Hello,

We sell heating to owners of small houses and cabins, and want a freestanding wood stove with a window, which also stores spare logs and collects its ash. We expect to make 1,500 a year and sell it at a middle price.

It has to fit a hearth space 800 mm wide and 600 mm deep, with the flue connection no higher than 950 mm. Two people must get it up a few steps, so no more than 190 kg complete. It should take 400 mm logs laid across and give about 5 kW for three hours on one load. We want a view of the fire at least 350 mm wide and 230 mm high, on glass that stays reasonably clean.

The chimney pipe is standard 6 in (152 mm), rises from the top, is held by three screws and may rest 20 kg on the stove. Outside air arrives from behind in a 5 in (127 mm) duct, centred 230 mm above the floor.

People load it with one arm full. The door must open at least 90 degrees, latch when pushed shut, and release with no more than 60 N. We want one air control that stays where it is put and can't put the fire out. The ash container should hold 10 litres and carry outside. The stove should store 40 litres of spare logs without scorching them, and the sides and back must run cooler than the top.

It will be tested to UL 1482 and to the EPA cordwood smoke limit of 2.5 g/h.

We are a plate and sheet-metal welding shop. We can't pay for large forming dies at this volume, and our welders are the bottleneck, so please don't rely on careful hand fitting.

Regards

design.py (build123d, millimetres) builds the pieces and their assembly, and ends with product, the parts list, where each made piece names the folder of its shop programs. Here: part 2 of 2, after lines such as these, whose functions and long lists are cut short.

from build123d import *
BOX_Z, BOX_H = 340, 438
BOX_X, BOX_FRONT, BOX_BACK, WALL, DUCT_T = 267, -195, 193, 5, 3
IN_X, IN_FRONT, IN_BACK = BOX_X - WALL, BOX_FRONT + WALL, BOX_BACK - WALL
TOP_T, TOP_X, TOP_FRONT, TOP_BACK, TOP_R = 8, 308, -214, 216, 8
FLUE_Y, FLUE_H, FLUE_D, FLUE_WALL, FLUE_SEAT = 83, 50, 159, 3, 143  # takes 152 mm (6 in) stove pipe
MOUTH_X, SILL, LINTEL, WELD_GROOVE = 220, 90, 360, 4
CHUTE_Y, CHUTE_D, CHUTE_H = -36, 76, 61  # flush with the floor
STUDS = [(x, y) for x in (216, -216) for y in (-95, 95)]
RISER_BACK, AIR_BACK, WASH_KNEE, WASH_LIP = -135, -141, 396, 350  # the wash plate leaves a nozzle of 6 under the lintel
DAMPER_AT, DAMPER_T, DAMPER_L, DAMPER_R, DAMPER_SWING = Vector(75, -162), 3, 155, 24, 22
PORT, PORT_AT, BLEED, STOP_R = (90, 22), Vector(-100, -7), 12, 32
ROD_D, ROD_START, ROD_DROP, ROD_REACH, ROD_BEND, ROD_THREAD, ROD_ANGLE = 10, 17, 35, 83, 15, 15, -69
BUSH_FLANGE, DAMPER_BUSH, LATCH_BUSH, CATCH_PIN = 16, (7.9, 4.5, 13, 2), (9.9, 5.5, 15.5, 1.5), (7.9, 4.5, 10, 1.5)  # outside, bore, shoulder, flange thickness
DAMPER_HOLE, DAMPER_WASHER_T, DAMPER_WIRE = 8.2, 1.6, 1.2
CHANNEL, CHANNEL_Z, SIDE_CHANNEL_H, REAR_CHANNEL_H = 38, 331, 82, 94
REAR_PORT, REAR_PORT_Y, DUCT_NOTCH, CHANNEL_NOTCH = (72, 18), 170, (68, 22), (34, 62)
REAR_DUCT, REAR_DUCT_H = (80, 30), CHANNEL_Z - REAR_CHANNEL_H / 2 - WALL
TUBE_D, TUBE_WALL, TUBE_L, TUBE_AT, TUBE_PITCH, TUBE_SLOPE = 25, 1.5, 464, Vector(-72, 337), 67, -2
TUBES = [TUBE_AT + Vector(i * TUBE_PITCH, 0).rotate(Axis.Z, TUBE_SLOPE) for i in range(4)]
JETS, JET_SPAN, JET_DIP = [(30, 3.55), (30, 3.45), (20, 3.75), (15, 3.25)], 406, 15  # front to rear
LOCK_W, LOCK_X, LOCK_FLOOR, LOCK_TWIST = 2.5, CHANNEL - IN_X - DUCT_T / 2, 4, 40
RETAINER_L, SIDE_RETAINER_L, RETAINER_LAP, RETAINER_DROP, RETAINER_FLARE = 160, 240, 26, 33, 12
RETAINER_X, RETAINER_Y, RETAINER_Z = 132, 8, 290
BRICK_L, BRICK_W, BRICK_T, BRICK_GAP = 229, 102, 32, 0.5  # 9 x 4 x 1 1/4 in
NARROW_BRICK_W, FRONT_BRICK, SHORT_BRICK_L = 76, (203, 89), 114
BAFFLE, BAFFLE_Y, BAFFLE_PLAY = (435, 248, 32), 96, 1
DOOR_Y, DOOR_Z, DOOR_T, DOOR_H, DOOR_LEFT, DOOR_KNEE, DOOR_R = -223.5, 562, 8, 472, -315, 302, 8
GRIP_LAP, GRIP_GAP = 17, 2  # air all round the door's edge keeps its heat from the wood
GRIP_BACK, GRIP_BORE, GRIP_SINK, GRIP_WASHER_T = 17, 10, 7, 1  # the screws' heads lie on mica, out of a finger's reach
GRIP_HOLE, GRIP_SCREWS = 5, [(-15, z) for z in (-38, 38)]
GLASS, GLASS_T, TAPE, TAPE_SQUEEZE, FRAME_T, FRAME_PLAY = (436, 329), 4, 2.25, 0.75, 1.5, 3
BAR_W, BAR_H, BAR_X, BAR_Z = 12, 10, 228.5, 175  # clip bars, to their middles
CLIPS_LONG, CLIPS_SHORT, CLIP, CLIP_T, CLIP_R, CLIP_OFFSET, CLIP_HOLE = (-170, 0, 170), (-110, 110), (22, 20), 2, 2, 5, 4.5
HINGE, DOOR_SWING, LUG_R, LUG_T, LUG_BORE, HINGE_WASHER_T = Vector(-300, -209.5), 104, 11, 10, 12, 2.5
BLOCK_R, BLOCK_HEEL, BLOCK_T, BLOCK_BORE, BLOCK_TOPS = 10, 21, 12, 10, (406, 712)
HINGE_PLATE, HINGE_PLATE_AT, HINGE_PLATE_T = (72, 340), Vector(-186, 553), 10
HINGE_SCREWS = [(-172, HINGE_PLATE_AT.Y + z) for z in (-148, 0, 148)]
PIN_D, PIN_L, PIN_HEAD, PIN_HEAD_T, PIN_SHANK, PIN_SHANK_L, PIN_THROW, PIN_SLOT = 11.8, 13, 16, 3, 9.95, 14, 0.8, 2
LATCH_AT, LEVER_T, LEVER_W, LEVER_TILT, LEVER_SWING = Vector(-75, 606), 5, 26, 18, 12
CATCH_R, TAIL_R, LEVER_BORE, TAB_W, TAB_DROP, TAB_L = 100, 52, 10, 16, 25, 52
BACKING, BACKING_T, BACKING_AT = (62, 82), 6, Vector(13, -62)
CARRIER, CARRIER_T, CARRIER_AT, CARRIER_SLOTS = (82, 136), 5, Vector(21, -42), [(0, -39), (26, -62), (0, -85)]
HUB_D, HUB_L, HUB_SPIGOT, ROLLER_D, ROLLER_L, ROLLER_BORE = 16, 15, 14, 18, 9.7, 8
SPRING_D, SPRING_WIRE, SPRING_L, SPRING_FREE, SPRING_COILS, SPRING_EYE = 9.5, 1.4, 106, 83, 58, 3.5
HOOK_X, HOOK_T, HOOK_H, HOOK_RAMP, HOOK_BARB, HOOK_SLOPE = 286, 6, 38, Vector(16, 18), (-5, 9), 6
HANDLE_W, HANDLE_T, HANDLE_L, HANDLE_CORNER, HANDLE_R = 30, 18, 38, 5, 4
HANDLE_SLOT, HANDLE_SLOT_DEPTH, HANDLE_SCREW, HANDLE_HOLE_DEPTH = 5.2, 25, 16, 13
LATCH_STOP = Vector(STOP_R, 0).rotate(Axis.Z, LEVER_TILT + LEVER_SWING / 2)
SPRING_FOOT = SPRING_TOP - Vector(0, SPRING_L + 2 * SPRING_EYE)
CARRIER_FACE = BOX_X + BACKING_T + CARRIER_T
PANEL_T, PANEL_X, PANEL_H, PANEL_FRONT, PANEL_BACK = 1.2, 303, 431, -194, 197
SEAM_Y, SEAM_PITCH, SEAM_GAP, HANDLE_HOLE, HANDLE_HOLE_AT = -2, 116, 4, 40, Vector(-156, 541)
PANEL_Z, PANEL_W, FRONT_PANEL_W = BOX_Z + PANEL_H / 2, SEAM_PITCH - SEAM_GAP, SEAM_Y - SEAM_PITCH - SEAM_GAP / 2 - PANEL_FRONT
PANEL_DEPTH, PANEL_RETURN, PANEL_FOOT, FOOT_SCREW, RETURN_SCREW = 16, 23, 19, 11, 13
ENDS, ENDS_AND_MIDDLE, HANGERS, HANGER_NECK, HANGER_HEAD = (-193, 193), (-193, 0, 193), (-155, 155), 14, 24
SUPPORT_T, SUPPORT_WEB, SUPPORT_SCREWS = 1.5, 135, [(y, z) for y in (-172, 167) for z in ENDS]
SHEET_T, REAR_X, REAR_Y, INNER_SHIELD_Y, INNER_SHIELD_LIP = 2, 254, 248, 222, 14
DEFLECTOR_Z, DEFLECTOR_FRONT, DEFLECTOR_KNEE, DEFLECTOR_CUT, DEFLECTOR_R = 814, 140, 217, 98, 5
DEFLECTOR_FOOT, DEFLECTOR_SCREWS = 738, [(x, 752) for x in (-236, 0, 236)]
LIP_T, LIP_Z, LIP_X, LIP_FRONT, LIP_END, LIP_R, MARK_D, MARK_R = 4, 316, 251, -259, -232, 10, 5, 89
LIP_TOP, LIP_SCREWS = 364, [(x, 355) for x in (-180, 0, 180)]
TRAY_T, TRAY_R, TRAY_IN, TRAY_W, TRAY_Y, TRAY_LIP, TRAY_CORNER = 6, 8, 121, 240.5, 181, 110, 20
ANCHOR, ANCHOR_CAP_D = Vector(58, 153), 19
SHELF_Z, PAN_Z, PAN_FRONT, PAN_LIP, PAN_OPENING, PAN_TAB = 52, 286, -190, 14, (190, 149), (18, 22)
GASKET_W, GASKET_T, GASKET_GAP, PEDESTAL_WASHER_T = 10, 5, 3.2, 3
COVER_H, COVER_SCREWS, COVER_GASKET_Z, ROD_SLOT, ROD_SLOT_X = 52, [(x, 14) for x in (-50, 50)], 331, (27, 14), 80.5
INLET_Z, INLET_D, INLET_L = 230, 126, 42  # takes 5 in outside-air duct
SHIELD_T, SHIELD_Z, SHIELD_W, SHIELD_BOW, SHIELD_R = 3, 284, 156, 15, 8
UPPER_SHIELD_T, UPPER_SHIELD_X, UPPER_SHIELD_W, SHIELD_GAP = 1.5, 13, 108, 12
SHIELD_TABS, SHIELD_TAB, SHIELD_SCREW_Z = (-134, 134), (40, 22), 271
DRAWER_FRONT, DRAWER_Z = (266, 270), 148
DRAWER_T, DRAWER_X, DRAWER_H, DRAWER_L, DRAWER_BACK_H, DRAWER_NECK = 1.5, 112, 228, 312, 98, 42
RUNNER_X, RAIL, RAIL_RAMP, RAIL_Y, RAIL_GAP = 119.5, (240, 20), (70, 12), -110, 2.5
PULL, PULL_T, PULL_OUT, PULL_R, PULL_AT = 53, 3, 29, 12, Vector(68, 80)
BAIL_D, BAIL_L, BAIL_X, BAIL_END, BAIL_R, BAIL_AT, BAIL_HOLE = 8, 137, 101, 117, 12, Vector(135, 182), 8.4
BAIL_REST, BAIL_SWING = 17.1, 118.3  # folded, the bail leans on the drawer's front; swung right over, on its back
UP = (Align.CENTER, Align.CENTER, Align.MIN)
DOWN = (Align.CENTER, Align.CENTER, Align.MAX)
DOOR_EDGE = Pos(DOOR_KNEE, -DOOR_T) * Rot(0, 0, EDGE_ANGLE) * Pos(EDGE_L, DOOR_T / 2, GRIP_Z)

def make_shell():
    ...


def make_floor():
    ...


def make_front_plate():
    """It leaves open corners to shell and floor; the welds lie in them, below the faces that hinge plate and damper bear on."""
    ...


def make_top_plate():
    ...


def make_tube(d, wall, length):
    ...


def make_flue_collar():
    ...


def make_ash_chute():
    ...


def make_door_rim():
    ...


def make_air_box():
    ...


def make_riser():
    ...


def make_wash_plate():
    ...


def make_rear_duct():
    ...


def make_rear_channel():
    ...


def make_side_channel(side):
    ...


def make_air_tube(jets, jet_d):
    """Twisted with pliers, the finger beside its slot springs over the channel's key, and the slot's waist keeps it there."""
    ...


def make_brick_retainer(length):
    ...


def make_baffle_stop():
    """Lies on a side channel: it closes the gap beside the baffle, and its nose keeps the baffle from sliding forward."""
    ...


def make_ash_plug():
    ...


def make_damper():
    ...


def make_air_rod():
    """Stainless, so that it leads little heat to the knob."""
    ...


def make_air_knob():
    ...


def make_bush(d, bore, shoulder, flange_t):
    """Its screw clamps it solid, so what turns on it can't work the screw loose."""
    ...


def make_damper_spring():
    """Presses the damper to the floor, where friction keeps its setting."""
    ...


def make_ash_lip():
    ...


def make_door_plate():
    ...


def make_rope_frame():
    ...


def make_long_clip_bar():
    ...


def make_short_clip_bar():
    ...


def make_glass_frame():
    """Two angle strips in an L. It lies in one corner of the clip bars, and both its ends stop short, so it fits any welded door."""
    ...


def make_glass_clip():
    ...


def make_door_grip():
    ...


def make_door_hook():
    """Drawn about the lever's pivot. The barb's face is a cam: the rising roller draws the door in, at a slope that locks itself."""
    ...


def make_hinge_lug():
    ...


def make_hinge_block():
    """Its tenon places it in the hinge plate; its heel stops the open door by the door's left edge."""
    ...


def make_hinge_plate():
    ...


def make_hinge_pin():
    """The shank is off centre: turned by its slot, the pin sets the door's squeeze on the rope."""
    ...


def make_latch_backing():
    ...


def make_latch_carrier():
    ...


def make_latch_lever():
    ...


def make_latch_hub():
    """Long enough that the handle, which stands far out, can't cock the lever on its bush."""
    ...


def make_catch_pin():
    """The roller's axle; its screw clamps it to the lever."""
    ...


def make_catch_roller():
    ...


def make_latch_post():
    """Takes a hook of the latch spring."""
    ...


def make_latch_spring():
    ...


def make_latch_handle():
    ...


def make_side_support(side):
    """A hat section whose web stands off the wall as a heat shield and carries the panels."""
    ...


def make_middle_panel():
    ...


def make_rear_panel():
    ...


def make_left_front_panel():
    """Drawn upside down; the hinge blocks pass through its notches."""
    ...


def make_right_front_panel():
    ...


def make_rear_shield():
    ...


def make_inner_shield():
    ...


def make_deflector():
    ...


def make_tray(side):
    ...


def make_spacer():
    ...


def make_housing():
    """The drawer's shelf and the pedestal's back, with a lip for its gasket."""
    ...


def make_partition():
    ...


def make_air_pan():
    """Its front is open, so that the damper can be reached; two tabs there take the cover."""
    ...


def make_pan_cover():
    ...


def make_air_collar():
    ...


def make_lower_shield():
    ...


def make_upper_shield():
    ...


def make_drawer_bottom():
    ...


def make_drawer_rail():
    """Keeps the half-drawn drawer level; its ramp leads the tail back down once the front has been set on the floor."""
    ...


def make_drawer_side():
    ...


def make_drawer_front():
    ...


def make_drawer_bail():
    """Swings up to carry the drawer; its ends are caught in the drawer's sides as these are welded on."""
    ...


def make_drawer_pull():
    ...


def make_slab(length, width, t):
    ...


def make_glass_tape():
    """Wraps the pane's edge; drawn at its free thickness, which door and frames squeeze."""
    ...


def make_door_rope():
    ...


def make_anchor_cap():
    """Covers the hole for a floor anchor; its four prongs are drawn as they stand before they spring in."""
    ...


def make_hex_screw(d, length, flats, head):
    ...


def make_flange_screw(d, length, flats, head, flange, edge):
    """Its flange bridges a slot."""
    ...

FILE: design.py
def make_pan_screw(d, length, head_d, head, point=0):
    with BuildPart() as screw:
        Cylinder(head_d / 2, head, align=UP)
        fillet(screw.edges().group_by(Axis.Z)[-1], 0.55 * head)
        with Locations((0, 0, head)):
            Box(0.8 * d, 0.2 * d, head, mode=Mode.SUBTRACT)
            Box(0.2 * d, 0.8 * d, head, mode=Mode.SUBTRACT)
        Cylinder(d / 2, length - point, align=DOWN)
        if point:
            with Locations((0, 0, point - length)):
                Cone(0.5, d / 2, point, align=DOWN)
    return screw.part


def make_socket_screw(d, length, head_d):
    """Countersunk, or a set screw where the head is no wider than the thread."""
    with BuildPart() as screw:
        Cylinder(d / 2, length, align=DOWN)
        if head_d > d:
            Cone(d / 2, head_d / 2, (head_d - d) / 2, align=DOWN)
        with BuildSketch():
            RegularPolygon(1.25, 6, major_radius=False)
        extrude(amount=-2, mode=Mode.SUBTRACT)
    return screw.part


def make_nut():
    with BuildPart() as nut:
        with BuildSketch():
            RegularPolygon(5, 6, major_radius=False)
            Circle(3, mode=Mode.SUBTRACT)
        extrude(amount=5.2)
    return nut.part


def make_washer(bore, d, t):
    return make_tube(d, (d - bore) / 2, t)


def make_weld_stud():
    with BuildPart() as stud:
        Cylinder(7.5 / 2, 1, align=UP)
        Cylinder(6 / 2, 16, align=UP)
    return stud.part


def facing(way, *point):
    """The place of a part at point whose z axis looks this way."""
    return Plane(point, z_dir=way).location


LEFT, RIGHT, FRONT, REAR, BELOW, ABOVE = (-1, 0, 0), (1, 0, 0), (0, -1, 0), (0, 1, 0), (0, 0, -1), (0, 0, 1)
SIDES = (1, -1)

if __name__ == "__main__":
    box, door = Pos(0, 0, BOX_Z), Pos(0, DOOR_Y, DOOR_Z)
    upright, sideways = Rot(90, 0, 0), Plane.YZ.location
    door_back = door * Rot(-90, 0, 0)
    damper = box * Pos(DAMPER_AT)
    rod = damper * Rot(0, 0, ROD_ANGLE) * Pos(ROD_START, 0, -DAMPER_T)
    wall = sideways * Pos(LATCH_AT.X, LATCH_AT.Y, BOX_X)
    carrier = wall * Pos(0, 0, BACKING_T + CARRIER_T)
    lever = Pos(CARRIER_FACE + (LATCH_BUSH[2] - HUB_L) / 2, LATCH_AT.X, LATCH_AT.Y) * Rot(LEVER_TILT, 0, 0)
    catch = lever * facing(RIGHT, LEVER_T, -CATCH_R, 0)
    handle = lever * Pos(TAB_L - HANDLE_SLOT_DEPTH, -CATCH_R, (HANDLE_SLOT - LEVER_T) / 2 - TAB_DROP) * sideways
    grip = door * DOOR_EDGE
    bail = Pos(0, BAIL_AT.X - TRAY_Y, SHELF_Z + BAIL_AT.Y) * Rot(180 - BAIL_REST, 0, 0)
    spring = carrier * Pos(SPRING_FOOT.X, SPRING_FOOT.Y + SPRING_EYE, LEVER_T + 0.5 + SPRING_D / 2) * Rot(-90, 0, 0)
    tubes = [box * Pos(0, at.X, at.Y) * Rot(90 + JET_DIP, 0, 0) for at in TUBES]
    channel_top = box * Pos(0, IN_BACK - CHANNEL, CHANNEL_Z + (SIDE_CHANNEL_H + DUCT_T) / 2)
    damper_bushes, latch_bushes = [damper * Pos(x, 0) * Rot(180, 0, 0) for x in (0, -STOP_R)], [carrier, carrier * Pos(LATCH_STOP)]
    gasket_y, gasket_z, cover_y = TRAY_Y + SHEET_T, BOX_Z - (GASKET_GAP + GASKET_T) / 2, PAN_FRONT - SHEET_T
    halves = [Location(), Rot(0, 0, 180)]
    shields = [half * Pos(TRAY_IN + TRAY_T, 0, SHIELD_Z) for half in halves]
    clips = [door_back * half * place for half in halves for place in
             [Pos(x, BAR_Z, BAR_H) * Rot(0, 0, 90) for x in CLIPS_LONG] + [Pos(BAR_X, y, BAR_H) for y in CLIPS_SHORT]]
    middle_panels = [Pos(0, SEAM_Y, PANEL_Z) * half * flip * Pos(PANEL_X, SEAM_GAP / 2) for half in halves for flip in (Location(), Rot(180, 0, 0))]

    brick_x, brick_y, brick_pitch, bed = IN_X - 1, IN_BACK - 2.5, BRICK_W + BRICK_GAP, BOX_Z + WALL
    back_x, standing = brick_x - BRICK_T - BRICK_GAP, bed + BRICK_T + BRICK_L / 2
    floor_bricks = [Pos(s * (brick_x - BRICK_W / 2 - i * brick_pitch), brick_y - BRICK_L / 2, bed) for s in SIDES for i in range(2)]
    side_bricks = [Pos(s * brick_x, brick_y - BRICK_W / 2 - i * brick_pitch, standing) * Rot(0, 0, -90 * s) * upright for s in SIDES for i in range(3)]
    back_bricks = [Pos(s * (back_x - NARROW_BRICK_W - BRICK_GAP - BRICK_W / 2), IN_BACK - 1, standing) * upright for s in SIDES]

    brick, narrow_brick, front_brick = make_slab(BRICK_W, BRICK_L, BRICK_T), make_slab(NARROW_BRICK_W, BRICK_L, BRICK_T), make_slab(*FRONT_BRICK, BRICK_T)
    riser, spacer, post, baffle_stop, rail = make_riser(), make_spacer(), make_latch_post(), make_baffle_stop(), make_drawer_rail()
    retainer, side_retainer = make_brick_retainer(RETAINER_L), make_brick_retainer(SIDE_RETAINER_L)

    damper_bush, latch_bush, damper_spring = make_bush(*DAMPER_BUSH), make_bush(*LATCH_BUSH), make_damper_spring()
    lower_shield, upper_shield, middle_panel, rear_panel = make_lower_shield(), make_upper_shield(), make_middle_panel(), make_rear_panel()
    long_bar, short_bar, glass_frame, clip = make_long_clip_bar(), make_short_clip_bar(), make_glass_frame(), make_glass_clip()
    lug, block, pin, cap = make_hinge_lug(), make_hinge_block(), make_hinge_pin(), make_anchor_cap()
    gasket, end_gasket = make_slab(GASKET_W, gasket_y - PAN_FRONT, GASKET_T), make_slab(2 * TRAY_IN, GASKET_W, GASKET_T)
    hex_m4x16, hex_m4x20 = [make_hex_screw(4, length, 7, 2.8) for length in (16, 20)]
    hex_m5x10, hex_m5x16, hex_m5x25 = [make_hex_screw(5, length, 8, 3.5) for length in (10, 16, 25)]
    flange_m5x10 = make_flange_screw(5, 10, 8, 5.4, 11.8, 1)
    pan_m4x6, pan_m4x8, pan_m4x12 = [make_pan_screw(4, length, 8, 3.1) for length in (6, 8, 12)]
    pan_m5x8 = make_pan_screw(5, 8, 9.5, 3.7)
    tapping, set_screw, stud, nut = make_pan_screw(4.8, 13, 9.1, 4, 3.8), make_socket_screw(5, 6, 5), make_weld_stud(), make_nut()
    washer_m6, washer_m8, washer_m12 = make_washer(6.4, 17, PEDESTAL_WASHER_T), make_washer(8.4, 16, DAMPER_WASHER_T), make_washer(13, 24, HINGE_WASHER_T)
    mica_washer, head_washer = make_washer(4.3, 14, GRIP_GAP), make_washer(4.3, 9, GRIP_WASHER_T)

    assembly = Compound(children=[
        box * make_floor(),  # Floor-1
        box * make_shell(),  # Shell-1
        box * Pos(0, IN_FRONT) * make_front_plate(),  # Front plate-1
        box * Pos(0, 0, BOX_H) * make_top_plate(),  # Top plate-1
        box * Pos(0, FLUE_Y, BOX_H + TOP_T) * make_flue_collar(),  # Flue collar-1
        box * Pos(0, CHUTE_Y, WALL - CHUTE_H) * make_ash_chute(),  # Ash chute-1
        Pos(0, BOX_FRONT, DOOR_Z) * upright * make_door_rim(),  # Door rim-1
        box * Pos(0, AIR_BACK, WALL) * make_air_box(),  # Air box-1
        *[box * Pos(s * MOUTH_X, IN_FRONT, (BOX_H + WALL) / 2) * Rot(0, 90 - 90 * s, 0) * riser for s in SIDES],  # Riser
        box * Pos(0, AIR_BACK, WASH_KNEE) * make_wash_plate(),  # Wash plate-1

        box * Pos(0, IN_BACK - REAR_DUCT[1] / 2, WALL) * make_rear_duct(),  # Rear duct-1
        box * Pos(0, IN_BACK - CHANNEL, CHANNEL_Z) * make_rear_channel(),  # Rear channel-1
        box * Pos(IN_X - CHANNEL, 0, CHANNEL_Z) * make_side_channel(1),  # Right channel-1
        box * Pos(CHANNEL - IN_X, 0, CHANNEL_Z) * make_side_channel(-1),  # Left channel-1
        *[box * Pos(s * (IN_X - CHANNEL), RETAINER_Y, RETAINER_Z) * Rot(0, 0, -90 * s) * side_retainer for s in SIDES],  # Side retainer
        *[box * Pos(s * RETAINER_X, IN_BACK - CHANNEL, RETAINER_Z) * retainer for s in SIDES],  # Brick retainer
        *[channel_top * Pos(s * (BAFFLE[0] / 2 + BAFFLE_PLAY), 0) * Rot(0, 90 - 90 * s, 0) * baffle_stop for s in SIDES],  # Baffle stop
        tubes[0] * make_air_tube(*JETS[0]),  # Front air tube-1
        tubes[1] * make_air_tube(*JETS[1]),  # Second air tube-1
        tubes[2] * make_air_tube(*JETS[2]),  # Third air tube-1
        tubes[3] * make_air_tube(*JETS[3]),  # Rear air tube-1
        box * Pos(0, TUBE_AT.X, TUBE_AT.Y) * Rot(TUBE_SLOPE, 0, 0) * Pos(0, BAFFLE_Y, TUBE_D / 2) * make_slab(*BAFFLE),  # Baffle-1
        *[place * brick for place in floor_bricks + side_bricks + back_bricks],  # Firebrick
        *[Pos(s * (back_x - NARROW_BRICK_W / 2), IN_BACK - 1, standing) * upright * narrow_brick for s in SIDES],  # Narrow firebrick
        *[Pos(s * (brick_x - FRONT_BRICK[0] / 2), brick_y - BRICK_L - BRICK_GAP - FRONT_BRICK[1] / 2, bed) * front_brick for s in SIDES],  # Front firebrick
        Pos(0, IN_BACK - REAR_DUCT[1] - 1 - SHORT_BRICK_L / 2, bed) * make_slab(BRICK_W, SHORT_BRICK_L, BRICK_T),  # Short firebrick-1
        box * Pos(0, CHUTE_Y, WALL) * make_ash_plug(),  # Ash plug-1
        box * Pos(0, BOX_BACK) * make_rear_shield(),  # Rear shield-1
        box * Pos(0, INNER_SHIELD_Y, BOX_H - SHEET_T) * make_inner_shield(),  # Inner shield-1
        Pos(0, 0, DEFLECTOR_Z) * make_deflector(),  # Deflector-1
        *[facing(REAR, x, REAR_Y + SHEET_T, z) * tapping for x, z in DEFLECTOR_SCREWS],  # Deflector screw
        Pos(0, BOX_FRONT, LIP_Z) * make_ash_lip(),  # Ash lip-1
        *[facing(FRONT, x, BOX_FRONT - LIP_T, z) * hex_m5x10 for x, z in LIP_SCREWS],  # Lip screw

        damper * make_damper(),  # Damper-1
        rod * make_air_rod(),  # Air rod-1
        rod * facing(RIGHT, ROD_REACH - ROD_THREAD, 0, -ROD_DROP) * make_air_knob(),  # Air knob-1
        *[place * Pos(0, 0, DAMPER_T) * washer_m8 for place in damper_bushes],  # Damper washer
        *[place * Pos(0, 0, DAMPER_T + DAMPER_WASHER_T) * damper_spring for place in damper_bushes],  # Damper spring
        *[place * damper_bush for place in damper_bushes],  # Damper bush
        *[place * Pos(0, 0, sum(DAMPER_BUSH[2:])) * hex_m4x20 for place in damper_bushes],  # Damper screw

        Pos(TRAY_IN, 0) * make_tray(1),  # Right tray-1
        Pos(-TRAY_IN, 0) * make_tray(-1),  # Left tray-1
        *[Pos(s * (TRAY_IN + ANCHOR.X), ANCHOR.Y, TRAY_T) * cap for s in SIDES],  # Anchor cap
        *[box * Pos(x, y) * spacer for x, y in STUDS],  # Spacer
        Pos(0, 0, SHELF_Z) * make_housing(),  # Housing-1
        Pos(0, 0, PAN_Z) * make_partition(),  # Partition-1
        Pos(0, 0, PAN_Z) * make_air_pan(),  # Air pan-1
        facing(REAR, 0, TRAY_Y, INLET_Z) * make_air_collar(),  # Air collar-1
        Pos(0, PAN_FRONT, PAN_Z) * make_pan_cover(),  # Pan cover-1
        *[facing(FRONT, x, cover_y, PAN_Z + z) * tapping for x, z in COVER_SCREWS],  # Cover screw
        # the gaskets are drawn at their free size, which floor, ash lip and pan squeeze
        *[Pos(s * (TRAY_IN - PAN_LIP + GASKET_W / 2), (gasket_y + PAN_FRONT) / 2, gasket_z) * gasket for s in SIDES],  # Pedestal gasket
        Pos(0, gasket_y + GASKET_W / 2, gasket_z) * end_gasket,  # End gasket-1
        Pos(0, (cover_y + BOX_FRONT + GASKET_T) / 2, COVER_GASKET_Z) * upright * end_gasket,  # End gasket-2
        Pos(0, CHUTE_Y, PAN_Z + 0.5) * make_tube(CHUTE_D + 2 * GASKET_T, GASKET_T, GASKET_W),  # Chute gasket-1
        *[Pos(s * (TRAY_IN - TRAY_T / 2), RAIL_Y, SHELF_Z + RAIL_GAP) * rail for s in SIDES],  # Drawer rail
        *[facing(BELOW, x, y, BOX_Z) * stud for x, y in STUDS],  # Weld stud
        *[facing(BELOW, x, y, BOX_Z - DUCT_T) * washer_m6 for x, y in STUDS],  # Pedestal washer
        *[facing(BELOW, x, y, BOX_Z - DUCT_T - PEDESTAL_WASHER_T) * nut for x, y in STUDS],  # Pedestal nut
        *[place * lower_shield for place in shields],  # Lower shield
        *[place * Pos(UPPER_SHIELD_X, 0, SHIELD_T) * upper_shield for place in shields],  # Upper shield
        *[place * facing(RIGHT, SHIELD_T, y, SHIELD_SCREW_Z - SHIELD_Z) * pan_m5x8 for place in shields for y in SHIELD_TABS],  # Shield screw
        Pos(0, -TRAY_Y, SHELF_Z) * make_drawer_bottom(),  # Drawer bottom-1
        *[Pos(s * (DRAWER_X + DRAWER_T / 2), -TRAY_Y, SHELF_Z) * make_drawer_side() for s in SIDES],  # Drawer side
        Pos(0, -TRAY_Y, DRAWER_Z) * upright * make_drawer_front(),  # Drawer front-1
        Pos(PULL_AT.X, -TRAY_Y - SHEET_T, PULL_AT.Y) * make_drawer_pull(),  # Drawer pull-1
        bail * make_drawer_bail(),  # Drawer bail-1

        wall * make_latch_backing(),  # Latch backing-1
        wall * Pos(0, 0, BACKING_T) * make_latch_carrier(),  # Latch carrier-1
        *[carrier * Pos(at) * flange_m5x10 for at in CARRIER_SLOTS],  # Carrier screw
        lever * make_latch_lever(),  # Latch lever-1
        *[place * latch_bush for place in latch_bushes],  # Pivot bush
        *[place * Pos(0, 0, sum(LATCH_BUSH[2:])) * hex_m5x25 for place in latch_bushes],  # Bush screw
        lever * facing(RIGHT, LEVER_T, 0, 0) * make_latch_hub(),  # Latch hub-1
        catch * make_catch_pin(),  # Catch pin-1
        catch * Pos(0, 0, (CATCH_PIN[2] - ROLLER_L) / 2) * make_catch_roller(),  # Catch roller-1
        catch * Pos(0, 0, sum(CATCH_PIN[2:])) * hex_m4x16,  # Catch screw-1
        lever * facing(RIGHT, LEVER_T, TAIL_R, 0) * post,  # Latch post-1
        carrier * Pos(SPRING_FOOT) * post,  # Latch post-2
        spring * make_latch_spring(),  # Latch spring-1
        handle * make_latch_handle(),  # Latch handle-1
        handle * facing(FRONT, 0, -HANDLE_T / 2, HANDLE_SCREW) * make_socket_screw(4, 12, 9),  # Handle screw-1

        Pos(BOX_X, 0, PANEL_Z) * make_side_support(1),  # Right support-1
        Pos(-BOX_X, 0, PANEL_Z) * make_side_support(-1),  # Left support-1
        *[facing((s, 0, 0), s * (BOX_X + SUPPORT_T), y, PANEL_Z + z) * pan_m4x6 for s in SIDES for y, z in SUPPORT_SCREWS],  # Support screw
        *[place * middle_panel for place in middle_panels],  # Middle panel
        *[place * facing(RIGHT, PANEL_T - PANEL_DEPTH, PANEL_W + FOOT_SCREW, z) * tapping for place in middle_panels for z in ENDS],  # Middle screw
        Pos(PANEL_X, PANEL_FRONT, PANEL_Z) * make_right_front_panel(),  # Right front panel-1
        Pos(-PANEL_X, PANEL_FRONT, PANEL_Z) * Rot(0, 180, 0) * make_left_front_panel(),  # Left front panel-1
        *[facing(FRONT, s * (PANEL_X - RETURN_SCREW), PANEL_FRONT, PANEL_Z + z) * tapping for s in SIDES for z in ENDS],  # Front screw
        *[Pos(s * PANEL_X, PANEL_BACK, PANEL_Z) * Rot(180, 90 - 90 * s, 0) * rear_panel for s in SIDES],  # Rear panel
        *[facing(REAR, s * (PANEL_X - RETURN_SCREW), PANEL_BACK, PANEL_Z + z) * tapping for s in SIDES for z in ENDS_AND_MIDDLE],  # Rear screw

        sideways * Pos(HINGE_PLATE_AT.X, HINGE_PLATE_AT.Y, -BOX_X - HINGE_PLATE_T) * make_hinge_plate(),  # Hinge plate-1
        *[facing(LEFT, -BOX_X - HINGE_PLATE_T, y, z) * hex_m5x16 for y, z in HINGE_SCREWS],  # Hinge screw
        *[Pos(HINGE.X, HINGE.Y, z) * block for z in BLOCK_TOPS],  # Hinge block
        *[Pos(HINGE.X, HINGE.Y, z) * washer_m12 for z in BLOCK_TOPS],  # Hinge washer
        *[Pos(HINGE.X, HINGE.Y, z) * pin for z in BLOCK_TOPS],  # Hinge pin
        *[facing(LEFT, HINGE.X + PIN_THROW - PIN_SHANK / 2 - 6, HINGE.Y, z - BLOCK_T / 2) * set_screw for z in BLOCK_TOPS],  # Set screw

        door * make_door_plate(),  # Door plate-1
        *[Pos(HINGE.X, HINGE.Y, z + HINGE_WASHER_T) * lug for z in BLOCK_TOPS],  # Hinge lug
        Pos(HOOK_X, LATCH_AT.X, LATCH_AT.Y) * make_door_hook(),  # Door hook-1
        door_back * Rot(0, 0, 180) * make_rope_frame(),  # Rope frame-1
        *[door_back * half * Pos(0, BAR_Z) * long_bar for half in halves],  # Long clip bar
        *[door_back * half * Pos(BAR_X, 0) * Rot(0, 0, 90) * short_bar for half in halves],  # Short clip bar

        door_back * make_door_rope(),  # Door rope-1
        door_back * Pos(0, 0, TAPE) * make_slab(*GLASS, GLASS_T),  # Glass-1
        door_back * Pos(0, 0, TAPE + GLASS_T / 2) * make_glass_tape(),  # Glass tape-1
        *[door_back * half * Pos(0, 0, BAR_H) * glass_frame for half in halves],  # Glass frame
        *[place * clip for place in clips],  # Glass clip
        *[place * Pos(0, 0, CLIP_T) * pan_m4x8 for place in clips],  # Clip screw
        grip * make_door_grip(),  # Door grip-1
        *[grip * facing(REAR, x, DOOR_T / 2, z) * mica_washer for x, z in GRIP_SCREWS],  # Grip washer
        *[grip * facing(REAR, x, GRIP_BACK - GRIP_SINK, z) * head_washer for x, z in GRIP_SCREWS],  # Head washer
        *[grip * facing(REAR, x, GRIP_BACK - GRIP_SINK + GRIP_WASHER_T, z) * pan_m4x12 for x, z in GRIP_SCREWS],  # Grip screw
    ])

    def copies(name, last, first=1):
        return [f"{name}-{n}" for n in range(first, last + 1)]

    def made(material, finish, *names, **more):
        return {name: {"folder": name.lower().replace(" ", "_"), "material": material, "finish": finish, **more} for name in names}

    def bought(what, *names, **more):
        return {name: {"bought": what, **more} for name in names}

    def joined(how, first, *others):
        return [[other, first, how] for other in others]

    def put(names, way=None, travel=None, **more):
        return {"put": [names] if isinstance(names, str) else names, **({"from": way, "travel": travel} if way else {}), **more}

    def group(name, *steps):
        return {"group": name, "steps": list(steps)}

    def through_door(names, *moves, **more):
        """The lining leaves its place by these moves, then goes out through the door."""
        return put(names, path=[*moves, (0, -450, 0)], **more)

    def point(place):
        return list(place.position)

    paint, black = "#63666b paint", {"finish": "blackened steel"}
    air_tubes = [f"{which} air tube-1" for which in ("Front", "Second", "Third", "Rear")]
    brick_top = standing + BRICK_L / 2
    fireclay = {"material": "fireclay ceramic", "finish": "#d9c49a paint"}
    along_rod = list(Vector(1, 0).rotate(Axis.Z, ROD_ANGLE))
    knob_thread = {"d": ROD_D, "pitch": 1.5}

    product = {
        "name": "Wood stove on a log-store pedestal",
        "yearly": 1500,
        "pieces": {
            **made("mild steel S235", paint, "Floor", "Shell", "Front plate", "Top plate", "Flue collar", "Ash chute", "Door rim", "Air box", "Riser",
                   "Wash plate", "Rear duct", "Rear channel", "Right channel", "Left channel", "Brick retainer", "Side retainer", "Baffle stop", "Ash lip", "Damper",
                   "Right tray", "Left tray", "Spacer", "Drawer rail", "Drawer pull", "Drawer bail", "Latch backing", "Latch carrier", "Latch lever", "Latch hub", "Latch post",
                   "Lower shield", "Hinge plate", "Hinge block", "Door plate", "Hinge lug", "Door hook", "Rope frame", "Long clip bar", "Short clip bar"),

            **made("steel DC01", paint, "Rear shield", "Inner shield", "Deflector", "Housing", "Partition", "Air pan", "Pan cover", "Air collar", "Upper shield",
                   "Drawer bottom", "Drawer side", "Drawer front", "Right support", "Left support", "Middle panel", "Right front panel", "Left front panel", "Rear panel",
                   "Glass frame", "Glass clip"),
            **made("stainless steel 304", "stainless steel", "Front air tube", "Second air tube", "Third air tube", "Rear air tube"),
            **made("free-cutting steel 11SMnPb30", "blackened steel", "Pivot bush", "Damper bush", "Catch pin", "Hinge pin"),
            **made("brass C360", "brass", "Catch roller"),
            **made("cast iron", paint, "Ash plug"),
            **made("cast iron", paint, "Air knob", threads=[{**knob_thread, "male": False, "from": (0, 0, 0), "to": (0, 0, ROD_THREAD + 2)}]),
            **made("stainless steel 304", paint, "Air rod",
                   threads=[{**knob_thread, "male": True, "from": (ROD_REACH - ROD_THREAD, 0, -ROD_DROP), "to": (ROD_REACH, 0, -ROD_DROP)}]),
            **made("beech", "beech", "Door grip", "Latch handle"),
            **made("stainless spring steel 301", "stainless steel", "Latch spring", "Damper spring"),
            **bought("firebrick 229 x 102 x 32", "Firebrick", grams=1500, **fireclay),
            **bought("firebrick 229 x 76 x 32", "Narrow firebrick", grams=1100, **fireclay),
            **bought("firebrick 203 x 89 x 32", "Front firebrick", grams=1150, **fireclay),
            **bought("firebrick 114 x 102 x 32", "Short firebrick", grams=750, **fireclay),
            **bought("ceramic fibre board 435 x 248 x 32, 1260 C", "Baffle", material="ceramic", finish="#e8e4da paint", grams=1100),
            **bought("glass-ceramic stove pane 436 x 329 x 4", "Glass", material="glass", finish="clear", grams=1450),
            **bought("glass-fibre stove rope 22 mm", "Door rope", material="glass-fibre felt", finish="dark grey felt", grams=330),
            **bought("adhesive glass-fibre tape 25 x 3", "Glass tape", material="glass-fibre felt", finish="black felt", grams=50),
            **bought("adhesive glass-fibre tape 10 x 5", "Pedestal gasket", "End gasket", "Chute gasket", material="glass-fibre felt", finish="black felt", grams=6),
            **bought("push-in steel cap for a 13 mm hole", "Anchor cap", material="spring steel", finish=paint, grams=2, flexible=True),
            **bought("weld stud M6 x 16, ISO 13918 PT, steel 4.8, copper plated", "Weld stud", material="mild steel S235", finish="copper plated steel",
                     grams=3, threads=[{"male": True, "d": 6, "pitch": 1, "from": [0, 0, 2], "to": [0, 0, 16]}]),
            **bought("TAPPING 4.8x13", "Deflector screw", "Middle screw", "Front screw", "Rear screw", "Cover screw", **black),
            **bought("hex flange bolt M5 x 10, class 8.8, zinc plated, DIN 6921", "Carrier screw", material="steel, class 8.8", finish="zinc steel",
                     grams=4.2, threads=[{"male": True, "d": 5, "pitch": 0.8, "from": [0, 0, -1.6], "to": [0, 0, -10]}]),
            **bought("ISO4017 M5x10", "Lip screw"),
            **bought("ISO4017 M5x25", "Bush screw"),
            **bought("ISO4017 M5x16", "Hinge screw"),
            **bought("ISO4017 M4x16", "Catch screw"),
            **bought("ISO4017 M4x20", "Damper screw"),
            **bought("ISO7045 M5x8", "Shield screw", **black),
            **bought("ISO7045 M4x6", "Support screw", **black),
            **bought("ISO7045 M4x8", "Clip screw", **black),
            **bought("ISO7045 M4x12", "Grip screw", **black),
            **bought("ISO10642 M4x12", "Handle screw", **black),
            **bought("ISO4026 M5x6", "Set screw", **black),
            **bought("ISO4032 M6", "Pedestal nut", **black),
            **bought("thick washer DIN 7349 M6, 17 x 3, zinc steel", "Pedestal washer", material="mild steel S235", finish="zinc steel", grams=5),
            **bought("ISO7089 M8", "Damper washer"),
            **bought("ISO7089 M12", "Hinge washer"),
            **bought("mica washer 4.3 x 14 x 2, 500 C", "Grip washer", material="mica", finish="grey", grams=1),
            **bought("mica washer 4.3 x 9 x 1, 500 C", "Head washer", material="mica", finish="grey", grams=0.2),
        },
        "bodies": {
            "stove": ["Shell-1"],
            "door": ["Door plate-1", "Door hook-1", "Rope frame-1", "Door rope-1", "Glass-1", "Glass tape-1", "Door grip-1", *copies("Hinge lug", 2),
                     *copies("Long clip bar", 2), *copies("Short clip bar", 2), *copies("Glass frame", 2), *copies("Glass clip", 10),
                     *copies("Clip screw", 10), *copies("Grip washer", 2), *copies("Head washer", 2), *copies("Grip screw", 2)],
            "lever": ["Latch lever-1", "Latch hub-1", "Latch handle-1", "Handle screw-1", "Catch pin-1", "Catch screw-1", "Latch post-1"],
            "roller": ["Catch roller-1"],
            "damper": ["Damper-1", "Air rod-1", "Air knob-1"],
            "drawer": ["Drawer bottom-1", "Drawer front-1", "Drawer pull-1", *copies("Drawer side", 2)],
            "bail": ["Drawer bail-1"],
        },
        "joins": [
            # MIG welds: the firebox and its ducts are seam welded, the sheet work is stitched; the studs are gun welded
            *joined("weld", "Floor-1", "Shell-1", "Front plate-1", "Ash chute-1", "Rear duct-1", "Air box-1", *copies("Riser", 2), *copies("Weld stud", 4)),
            *joined("weld", "Shell-1", "Front plate-1", "Top plate-1", "Rear duct-1", "Rear channel-1", "Right channel-1", "Left channel-1",
                    "Latch backing-1", "Rear shield-1", *copies("Riser", 2)),
            *joined("weld", "Rear channel-1", "Rear duct-1", "Right channel-1", "Left channel-1", *copies("Brick retainer", 2)),
            *joined("weld", "Right channel-1", "Side retainer-1", "Baffle stop-1", "Riser-1"),
            *joined("weld", "Left channel-1", "Side retainer-2", "Baffle stop-2", "Riser-2"),
            *joined("weld", "Air box-1", *copies("Riser", 2)),
            *joined("weld", "Wash plate-1", *copies("Riser", 2)),
            *joined("weld", "Front plate-1", "Air box-1", "Door rim-1", "Top plate-1", *copies("Riser", 2)),
            *joined("weld", "Top plate-1", "Flue collar-1", "Wash plate-1", *copies("Riser", 2)),
            *joined("weld", "Rear shield-1", "Inner shield-1"),
            *joined("weld", "Right tray-1", "Housing-1", "Partition-1", "Air pan-1", "Drawer rail-1", *copies("Spacer", 2)),
            *joined("weld", "Left tray-1", "Housing-1", "Partition-1", "Air pan-1", "Drawer rail-2", *copies("Spacer", 4, 3)),
            *joined("weld", "Housing-1", "Air collar-1"),
            *joined("weld", "Drawer front-1", "Drawer bottom-1", "Drawer pull-1", *copies("Drawer side", 2)),
            *joined("weld", "Drawer bottom-1", *copies("Drawer side", 2)),
            *joined("weld", "Door plate-1", "Door hook-1", "Rope frame-1", *copies("Hinge lug", 2), *copies("Long clip bar", 2), *copies("Short clip bar", 2)),
            *joined("weld", "Hinge plate-1", *copies("Hinge block", 2)),
            *joined("weld", "Latch lever-1", "Latch hub-1", "Latch post-1"),
            *joined("weld", "Latch carrier-1", "Latch post-2"),
            *joined("weld", "Damper-1", "Air rod-1"),
            *[[f"Upper shield-{n}", f"Lower shield-{n}", "weld"] for n in (1, 2)],
            *joined("glue", "Door plate-1", "Door rope-1"),  # high-temperature stove silicone, 315 C
            # the tapes' adhesive only serves for fitting; hot, they are held by their squeeze
            *joined("glue", "Glass-1", "Glass tape-1"),
            *joined("glue", "Air pan-1", *copies("Pedestal gasket", 2)),
            ["End gasket-1", "Housing-1", "glue"], ["End gasket-2", "Pan cover-1", "glue"], ["Chute gasket-1", "Ash chute-1", "glue"],
            *joined("snap", "Left channel-1", *air_tubes),
            ["Anchor cap-1", "Right tray-1", "press"], ["Anchor cap-2", "Left tray-1", "press"],
            *joined("rests", "Floor-1", *copies("Firebrick", 4), *copies("Front firebrick", 2), "Short firebrick-1"),
            *joined("rests", "Firebrick-1", "Firebrick-5", "Firebrick-6", "Narrow firebrick-1"),
            *joined("rests", "Firebrick-3", "Firebrick-8", "Firebrick-9", "Narrow firebrick-2"),
            *joined("rests", "Firebrick-2", "Firebrick-11"), *joined("rests", "Firebrick-4", "Firebrick-12"),
            *joined("rests", "Front firebrick-1", "Firebrick-7"), *joined("rests", "Front firebrick-2", "Firebrick-10"),
            *joined("rests", "Ash chute-1", "Ash plug-1"),
            *[["Baffle-1", tube, "rests"] for tube in air_tubes],
        ],
        "joints": [
            {"name": "latch", "type": "hinge", "on": "stove", "moves": "lever", "at": point(lever), "axis": RIGHT, "range": [0, LEVER_SWING]},
            {"name": "roller", "type": "hinge", "on": "lever", "moves": "roller", "at": point(catch), "axis": RIGHT},
            # the latch is pressed only to open; in shutting, the hook's ramp pushes it down by itself
            {"name": "door", "type": "hinge", "on": "stove", "moves": "door", "at": [HINGE.X, HINGE.Y, DOOR_Z], "axis": BELOW, "range": [0, DOOR_SWING],
             "after": {"latch": LEVER_SWING}, "holds_by": ["Door hook-1", "Catch roller-1"]},
            {"name": "air", "type": "hinge", "on": "stove", "moves": "damper", "at": point(damper), "axis": BELOW, "range": [0, DAMPER_SWING],
             "holds_by": ["Damper washer-1", "Damper-1"]},
            {"name": "drawer", "type": "slide", "on": "stove", "moves": "drawer", "at": [0, -TRAY_Y, SHELF_Z], "axis": FRONT, "range": [0, DRAWER_L + 10], "comes_out": True},
            {"name": "bail", "type": "hinge", "on": "drawer", "moves": "bail", "at": point(bail), "axis": LEFT, "range": [0, BAIL_SWING],
             "after": {"drawer": DRAWER_L + 10}},
        ],
        "stops": [
            *[{"joint": "latch", "at": end, "between": ["Latch lever-1", "Pivot bush-2"]} for end in (0, LEVER_SWING)],
            *[{"joint": "air", "at": end, "between": ["Damper-1", "Damper bush-2"]} for end in (0, DAMPER_SWING)],
            {"joint": "door", "at": 0, "between": ["Door rope-1", "Door rim-1"]},
            *[{"joint": "door", "at": DOOR_SWING, "between": ["Door plate-1", name]} for name in copies("Hinge block", 2)],
            {"joint": "drawer", "at": 0, "between": ["Drawer front-1", "Right tray-1"]},
            {"joint": "bail", "at": 0, "between": ["Drawer bail-1", "Drawer front-1"]},
            {"joint": "bail", "at": BAIL_SWING, "between": ["Drawer bail-1", "Drawer bottom-1"]},
        ],
        "springs": [{"copy": "Latch spring-1", "from": ["stove", point(spring)], "to": ["lever", point(spring * Pos(0, 0, SPRING_L))]}],
        "order": [
            # Baffle and tubes go in through the door, after welding and painting: the baffle first, then each tube is slanted
            # into the right channel, levelled, slid left and twisted. Here they go in with the manifold and before the top
            group("manifold", put("Left channel-1"),
                  *[put(name, RIGHT, 60, turn={"at": point(place), "axis": RIGHT, "angle": -LOCK_TWIST}) for name, place in zip(air_tubes, tubes)],
                  put("Right channel-1", RIGHT, 60), put("Rear channel-1", REAR, 60),
                  put([*copies("Side retainer", 2), *copies("Brick retainer", 2)], BELOW, 80), put(copies("Baffle stop", 2), ABOVE, 20)),
            group("rear shields", put("Rear shield-1"), put("Inner shield-1", FRONT, 60)),
            group("air control", put("Damper-1"), put("Air rod-1", BELOW, 30)),
            group("cover", put("Pan cover-1"), put("End gasket-2", FRONT, 20)),
            *[group(f"tray {n}", put(f"{side} tray-1"), put(f"Drawer rail-{n}", way, 20)) for n, side, way in ((1, "Right", LEFT), (2, "Left", RIGHT))],
            group("pedestal", put("@tray 1"), put("Housing-1", LEFT, 60), put("Partition-1", LEFT, 260), put("Air pan-1", ABOVE, 80), put("@tray 2", LEFT, 60),
                  put(copies("Spacer", 4), ABOVE, 40), put("Air collar-1", REAR, 40), put(copies("Pedestal gasket", 2), ABOVE, 20), put("End gasket-1", ABOVE, 20),
                  put(copies("Anchor cap", 2), path=[(0, 0, 10), (0, 60, 0)])),
            *[group(f"bottom shield {n}", put(f"Lower shield-{n}"), put(f"Upper shield-{n}", ABOVE, 30)) for n in (1, 2)],
            group("hinge support", put("Hinge plate-1"), put(copies("Hinge block", 2), LEFT, 30)),
            group("carrier", put("Latch carrier-1"), put("Latch post-2", RIGHT, 20)),
            group("lever", put("Latch lever-1"), put(["Latch hub-1", "Latch post-1"], RIGHT, 60),
                  *[put(f"Catch {name}-1", RIGHT, 60) for name in ("roller", "pin", "screw")]),
            group("pane", put("Glass-1"), put("Glass tape-1", in_place="wound")),
            group("door", put("Door plate-1"), put(copies("Long clip bar", 2), REAR, 50), put(copies("Short clip bar", 2), REAR, 50), put("Rope frame-1", REAR, 50),
                  put([*copies("Hinge lug", 2), "Door hook-1"], REAR, 50), put("@pane", REAR, 100), put(copies("Glass frame", 2), REAR, 100),
                  put(copies("Glass clip", 10), REAR, 100), put(copies("Clip screw", 10), REAR, 100), put("Door rope-1", REAR, 100),
                  put(copies("Grip washer", 2), (-1, 1, 0), 10), put("Door grip-1", (1, 1, 0), 40),
                  *[put(copies(name, 2), path=[(-15, 15, 0), (0, 80, 0)]) for name in ("Head washer", "Grip screw")]),
            group("drawer", put("Drawer bottom-1"), put("Drawer side-1", ABOVE, 240), put("Drawer bail-1", LEFT, 260), put("Drawer side-2", LEFT, 30),
                  put("Drawer front-1", FRONT, 30), put("Drawer pull-1", FRONT, 30)),

            put("Floor-1"), put("Ash chute-1", BELOW, 30), put("Shell-1", REAR, 400), put("Rear duct-1", ABOVE, 450), put("@manifold", ABOVE, 200),
            # the ducts are welded to the top through the open front, before the front plate closes it
            put("Baffle-1", ABOVE, 120), put("Top plate-1", ABOVE, 40), put(copies("Riser", 2), FRONT, 80), put(["Air box-1", "Wash plate-1"], FRONT, 80),
            put("Front plate-1", FRONT, 40), put("Door rim-1", FRONT, 30), put("Flue collar-1", ABOVE, 40), put("Latch backing-1", RIGHT, 60),
            put("@rear shields", REAR, 60), put(copies("Weld stud", 4), BELOW, 70),
            put("@air control", BELOW, 70), *[put(copies(name, 2), BELOW, 70) for name in ("Damper washer", "Damper spring", "Damper bush", "Damper screw")],
            put("Chute gasket-1", in_place="wound"), put("@pedestal", BELOW, 80),
            *[put(copies(name, 2 * n, 2 * n - 1), path=[(0, 0, -60), (200 * s, 0, 0)]) for name in ("Pedestal washer", "Pedestal nut") for n, s in enumerate(SIDES, 1)],
            put("@cover", along_rod, 90), put(copies("Cover screw", 2), FRONT, 90), put("Air knob-1", along_rod, 30),
            put("Ash lip-1", FRONT, 90), put(copies("Lip screw", 3), FRONT, 90),
            *[step for n, s in enumerate(SIDES, 1) for step in (put(f"@bottom shield {n}", (s, 0, 0), 250), put(copies("Shield screw", 2 * n, 2 * n - 1), (s, 0, 0), 250))],
            put("@hinge support", LEFT, 100), put(copies("Hinge screw", 3), LEFT, 100),
            put("@carrier", RIGHT, 100), put(copies("Carrier screw", 3), RIGHT, 100), put("@lever", RIGHT, 100), put(copies("Pivot bush", 2), RIGHT, 100),
            put(copies("Bush screw", 2), RIGHT, 100), put("Latch spring-1", path=[(0, 15, 0), (100, 0, 0)]),
            *[step for n, (s, side) in enumerate(zip(SIDES, ("Right", "Left"))) for step in (
                put(f"{side} support-1", (s, 0, 0), 100), put(copies("Support screw", 4 * n + 4, 4 * n + 1), (s, 0, 0), 100),
                put(copies("Middle panel", 2 * n + 2, 2 * n + 1), path=[(0, 0, 5.5), (100 * s, 0, 0)]), put(copies("Middle screw", 4 * n + 4, 4 * n + 1), (s, 0, 0), 100),
                put([f"{side} front panel-1", f"Rear panel-{n + 1}"], (s, 0, 0), 100))],
            put(copies("Front screw", 4), FRONT, 100), put(copies("Rear screw", 6), REAR, 100),
            put("Latch handle-1", RIGHT, 60), put("Handle screw-1", path=[list(Vector(0, 0, -20).rotate(Axis.X, LEVER_TILT)), (60, 0, 0)]),
            put("Deflector-1", REAR, 120), put(copies("Deflector screw", 3), REAR, 30),
            through_door("Short firebrick-1", (0, 0, 95)),
            *[step for n, s in enumerate(SIDES) for step in (
                through_door(copies("Firebrick", 2 * n + 2, 2 * n + 1), (0, 0, 95), (0, -40, 0), (-60 * s, 0, 0)),
                through_door(f"Front firebrick-{n + 1}", (0, 0, 95), (-60 * s, 0, 0)),
                *[through_door(f"Firebrick-{3 * n + 5 + i}", (0, 0, -27), (-60 * s, 0, 0), (0, 50 * i - 90, 0), (0, 0, 55),
                               turn={"at": (s * brick_x, 0, brick_top), "axis": REAR, "angle": 30 * s}) for i in range(3)],
                through_door([f"Firebrick-{n + 11}", f"Narrow firebrick-{n + 1}"], (0, 0, -27), (-20 * s, -70, 0), (0, 0, 55),
                             turn={"at": (0, IN_BACK - 1, brick_top), "axis": LEFT, "angle": 30}))],
            through_door("Ash plug-1", (0, 0, 95)),
            put(copies("Hinge washer", 2), LEFT, 80), put("@door", path=[(0, 0, 9), (0, -4, 0), (0, -7, 9.5), (0, -200, 0)]),  # the hook passes over the roller
            put(copies("Hinge pin", 2), path=[(0, 0, 28), (-80, 0, 0)]), put(copies("Set screw", 2), LEFT, 80),
            put("@drawer", FRONT, 400),
        ],
        "show": [
            {"move": {"air": DAMPER_SWING}, "seconds": 0.7},
            {"move": {"latch": LEVER_SWING}, "seconds": 0.4},
            {"move": {"door": 10}, "seconds": 0.3},
            {"move": {"door": 100, "latch": 0}, "seconds": 1.3},
            {"move": {"door": 10, "latch": LEVER_SWING}, "seconds": 1.2},
            {"move": {"door": 0}, "seconds": 0.3},
            {"move": {"latch": 0}, "seconds": 0.2},
            {"move": {"air": 0, "drawer": 150}, "seconds": 0.9},
            {"move": {"drawer": 0}, "seconds": 0.8},
        ],
        "carries": [{"on": ["Flue collar-1"], "newtons": 200}, {"on": copies("Firebrick", 4), "newtons": 150}],  # the connector pipe; a load of logs
        "spec": {
            "size": [723, 522, 836], "grams": 168000,
            "loads": [{"joint": "door", "newtons": 100}, {"joint": "latch", "newtons": 150}, {"joint": "air", "newtons": 100}],  # a hand against the stops
            # the air passes slots, not bores: the open damper's port has 1900 square mm and the wash nozzle 2700
            "flows": [{"of": "air", "bar": 0, "in": [0, TRAY_Y - 10, INLET_Z], "out": [0, FLUE_Y, BOX_Z + BOX_H - 10], "open": {"air": DAMPER_SWING}, "bore": 18},
                      {"of": "air", "bar": 0, "in": [0, REAR_PORT_Y, BOX_Z - 10], "out": point(tubes[0]), "bore": 15}],
        },
    }
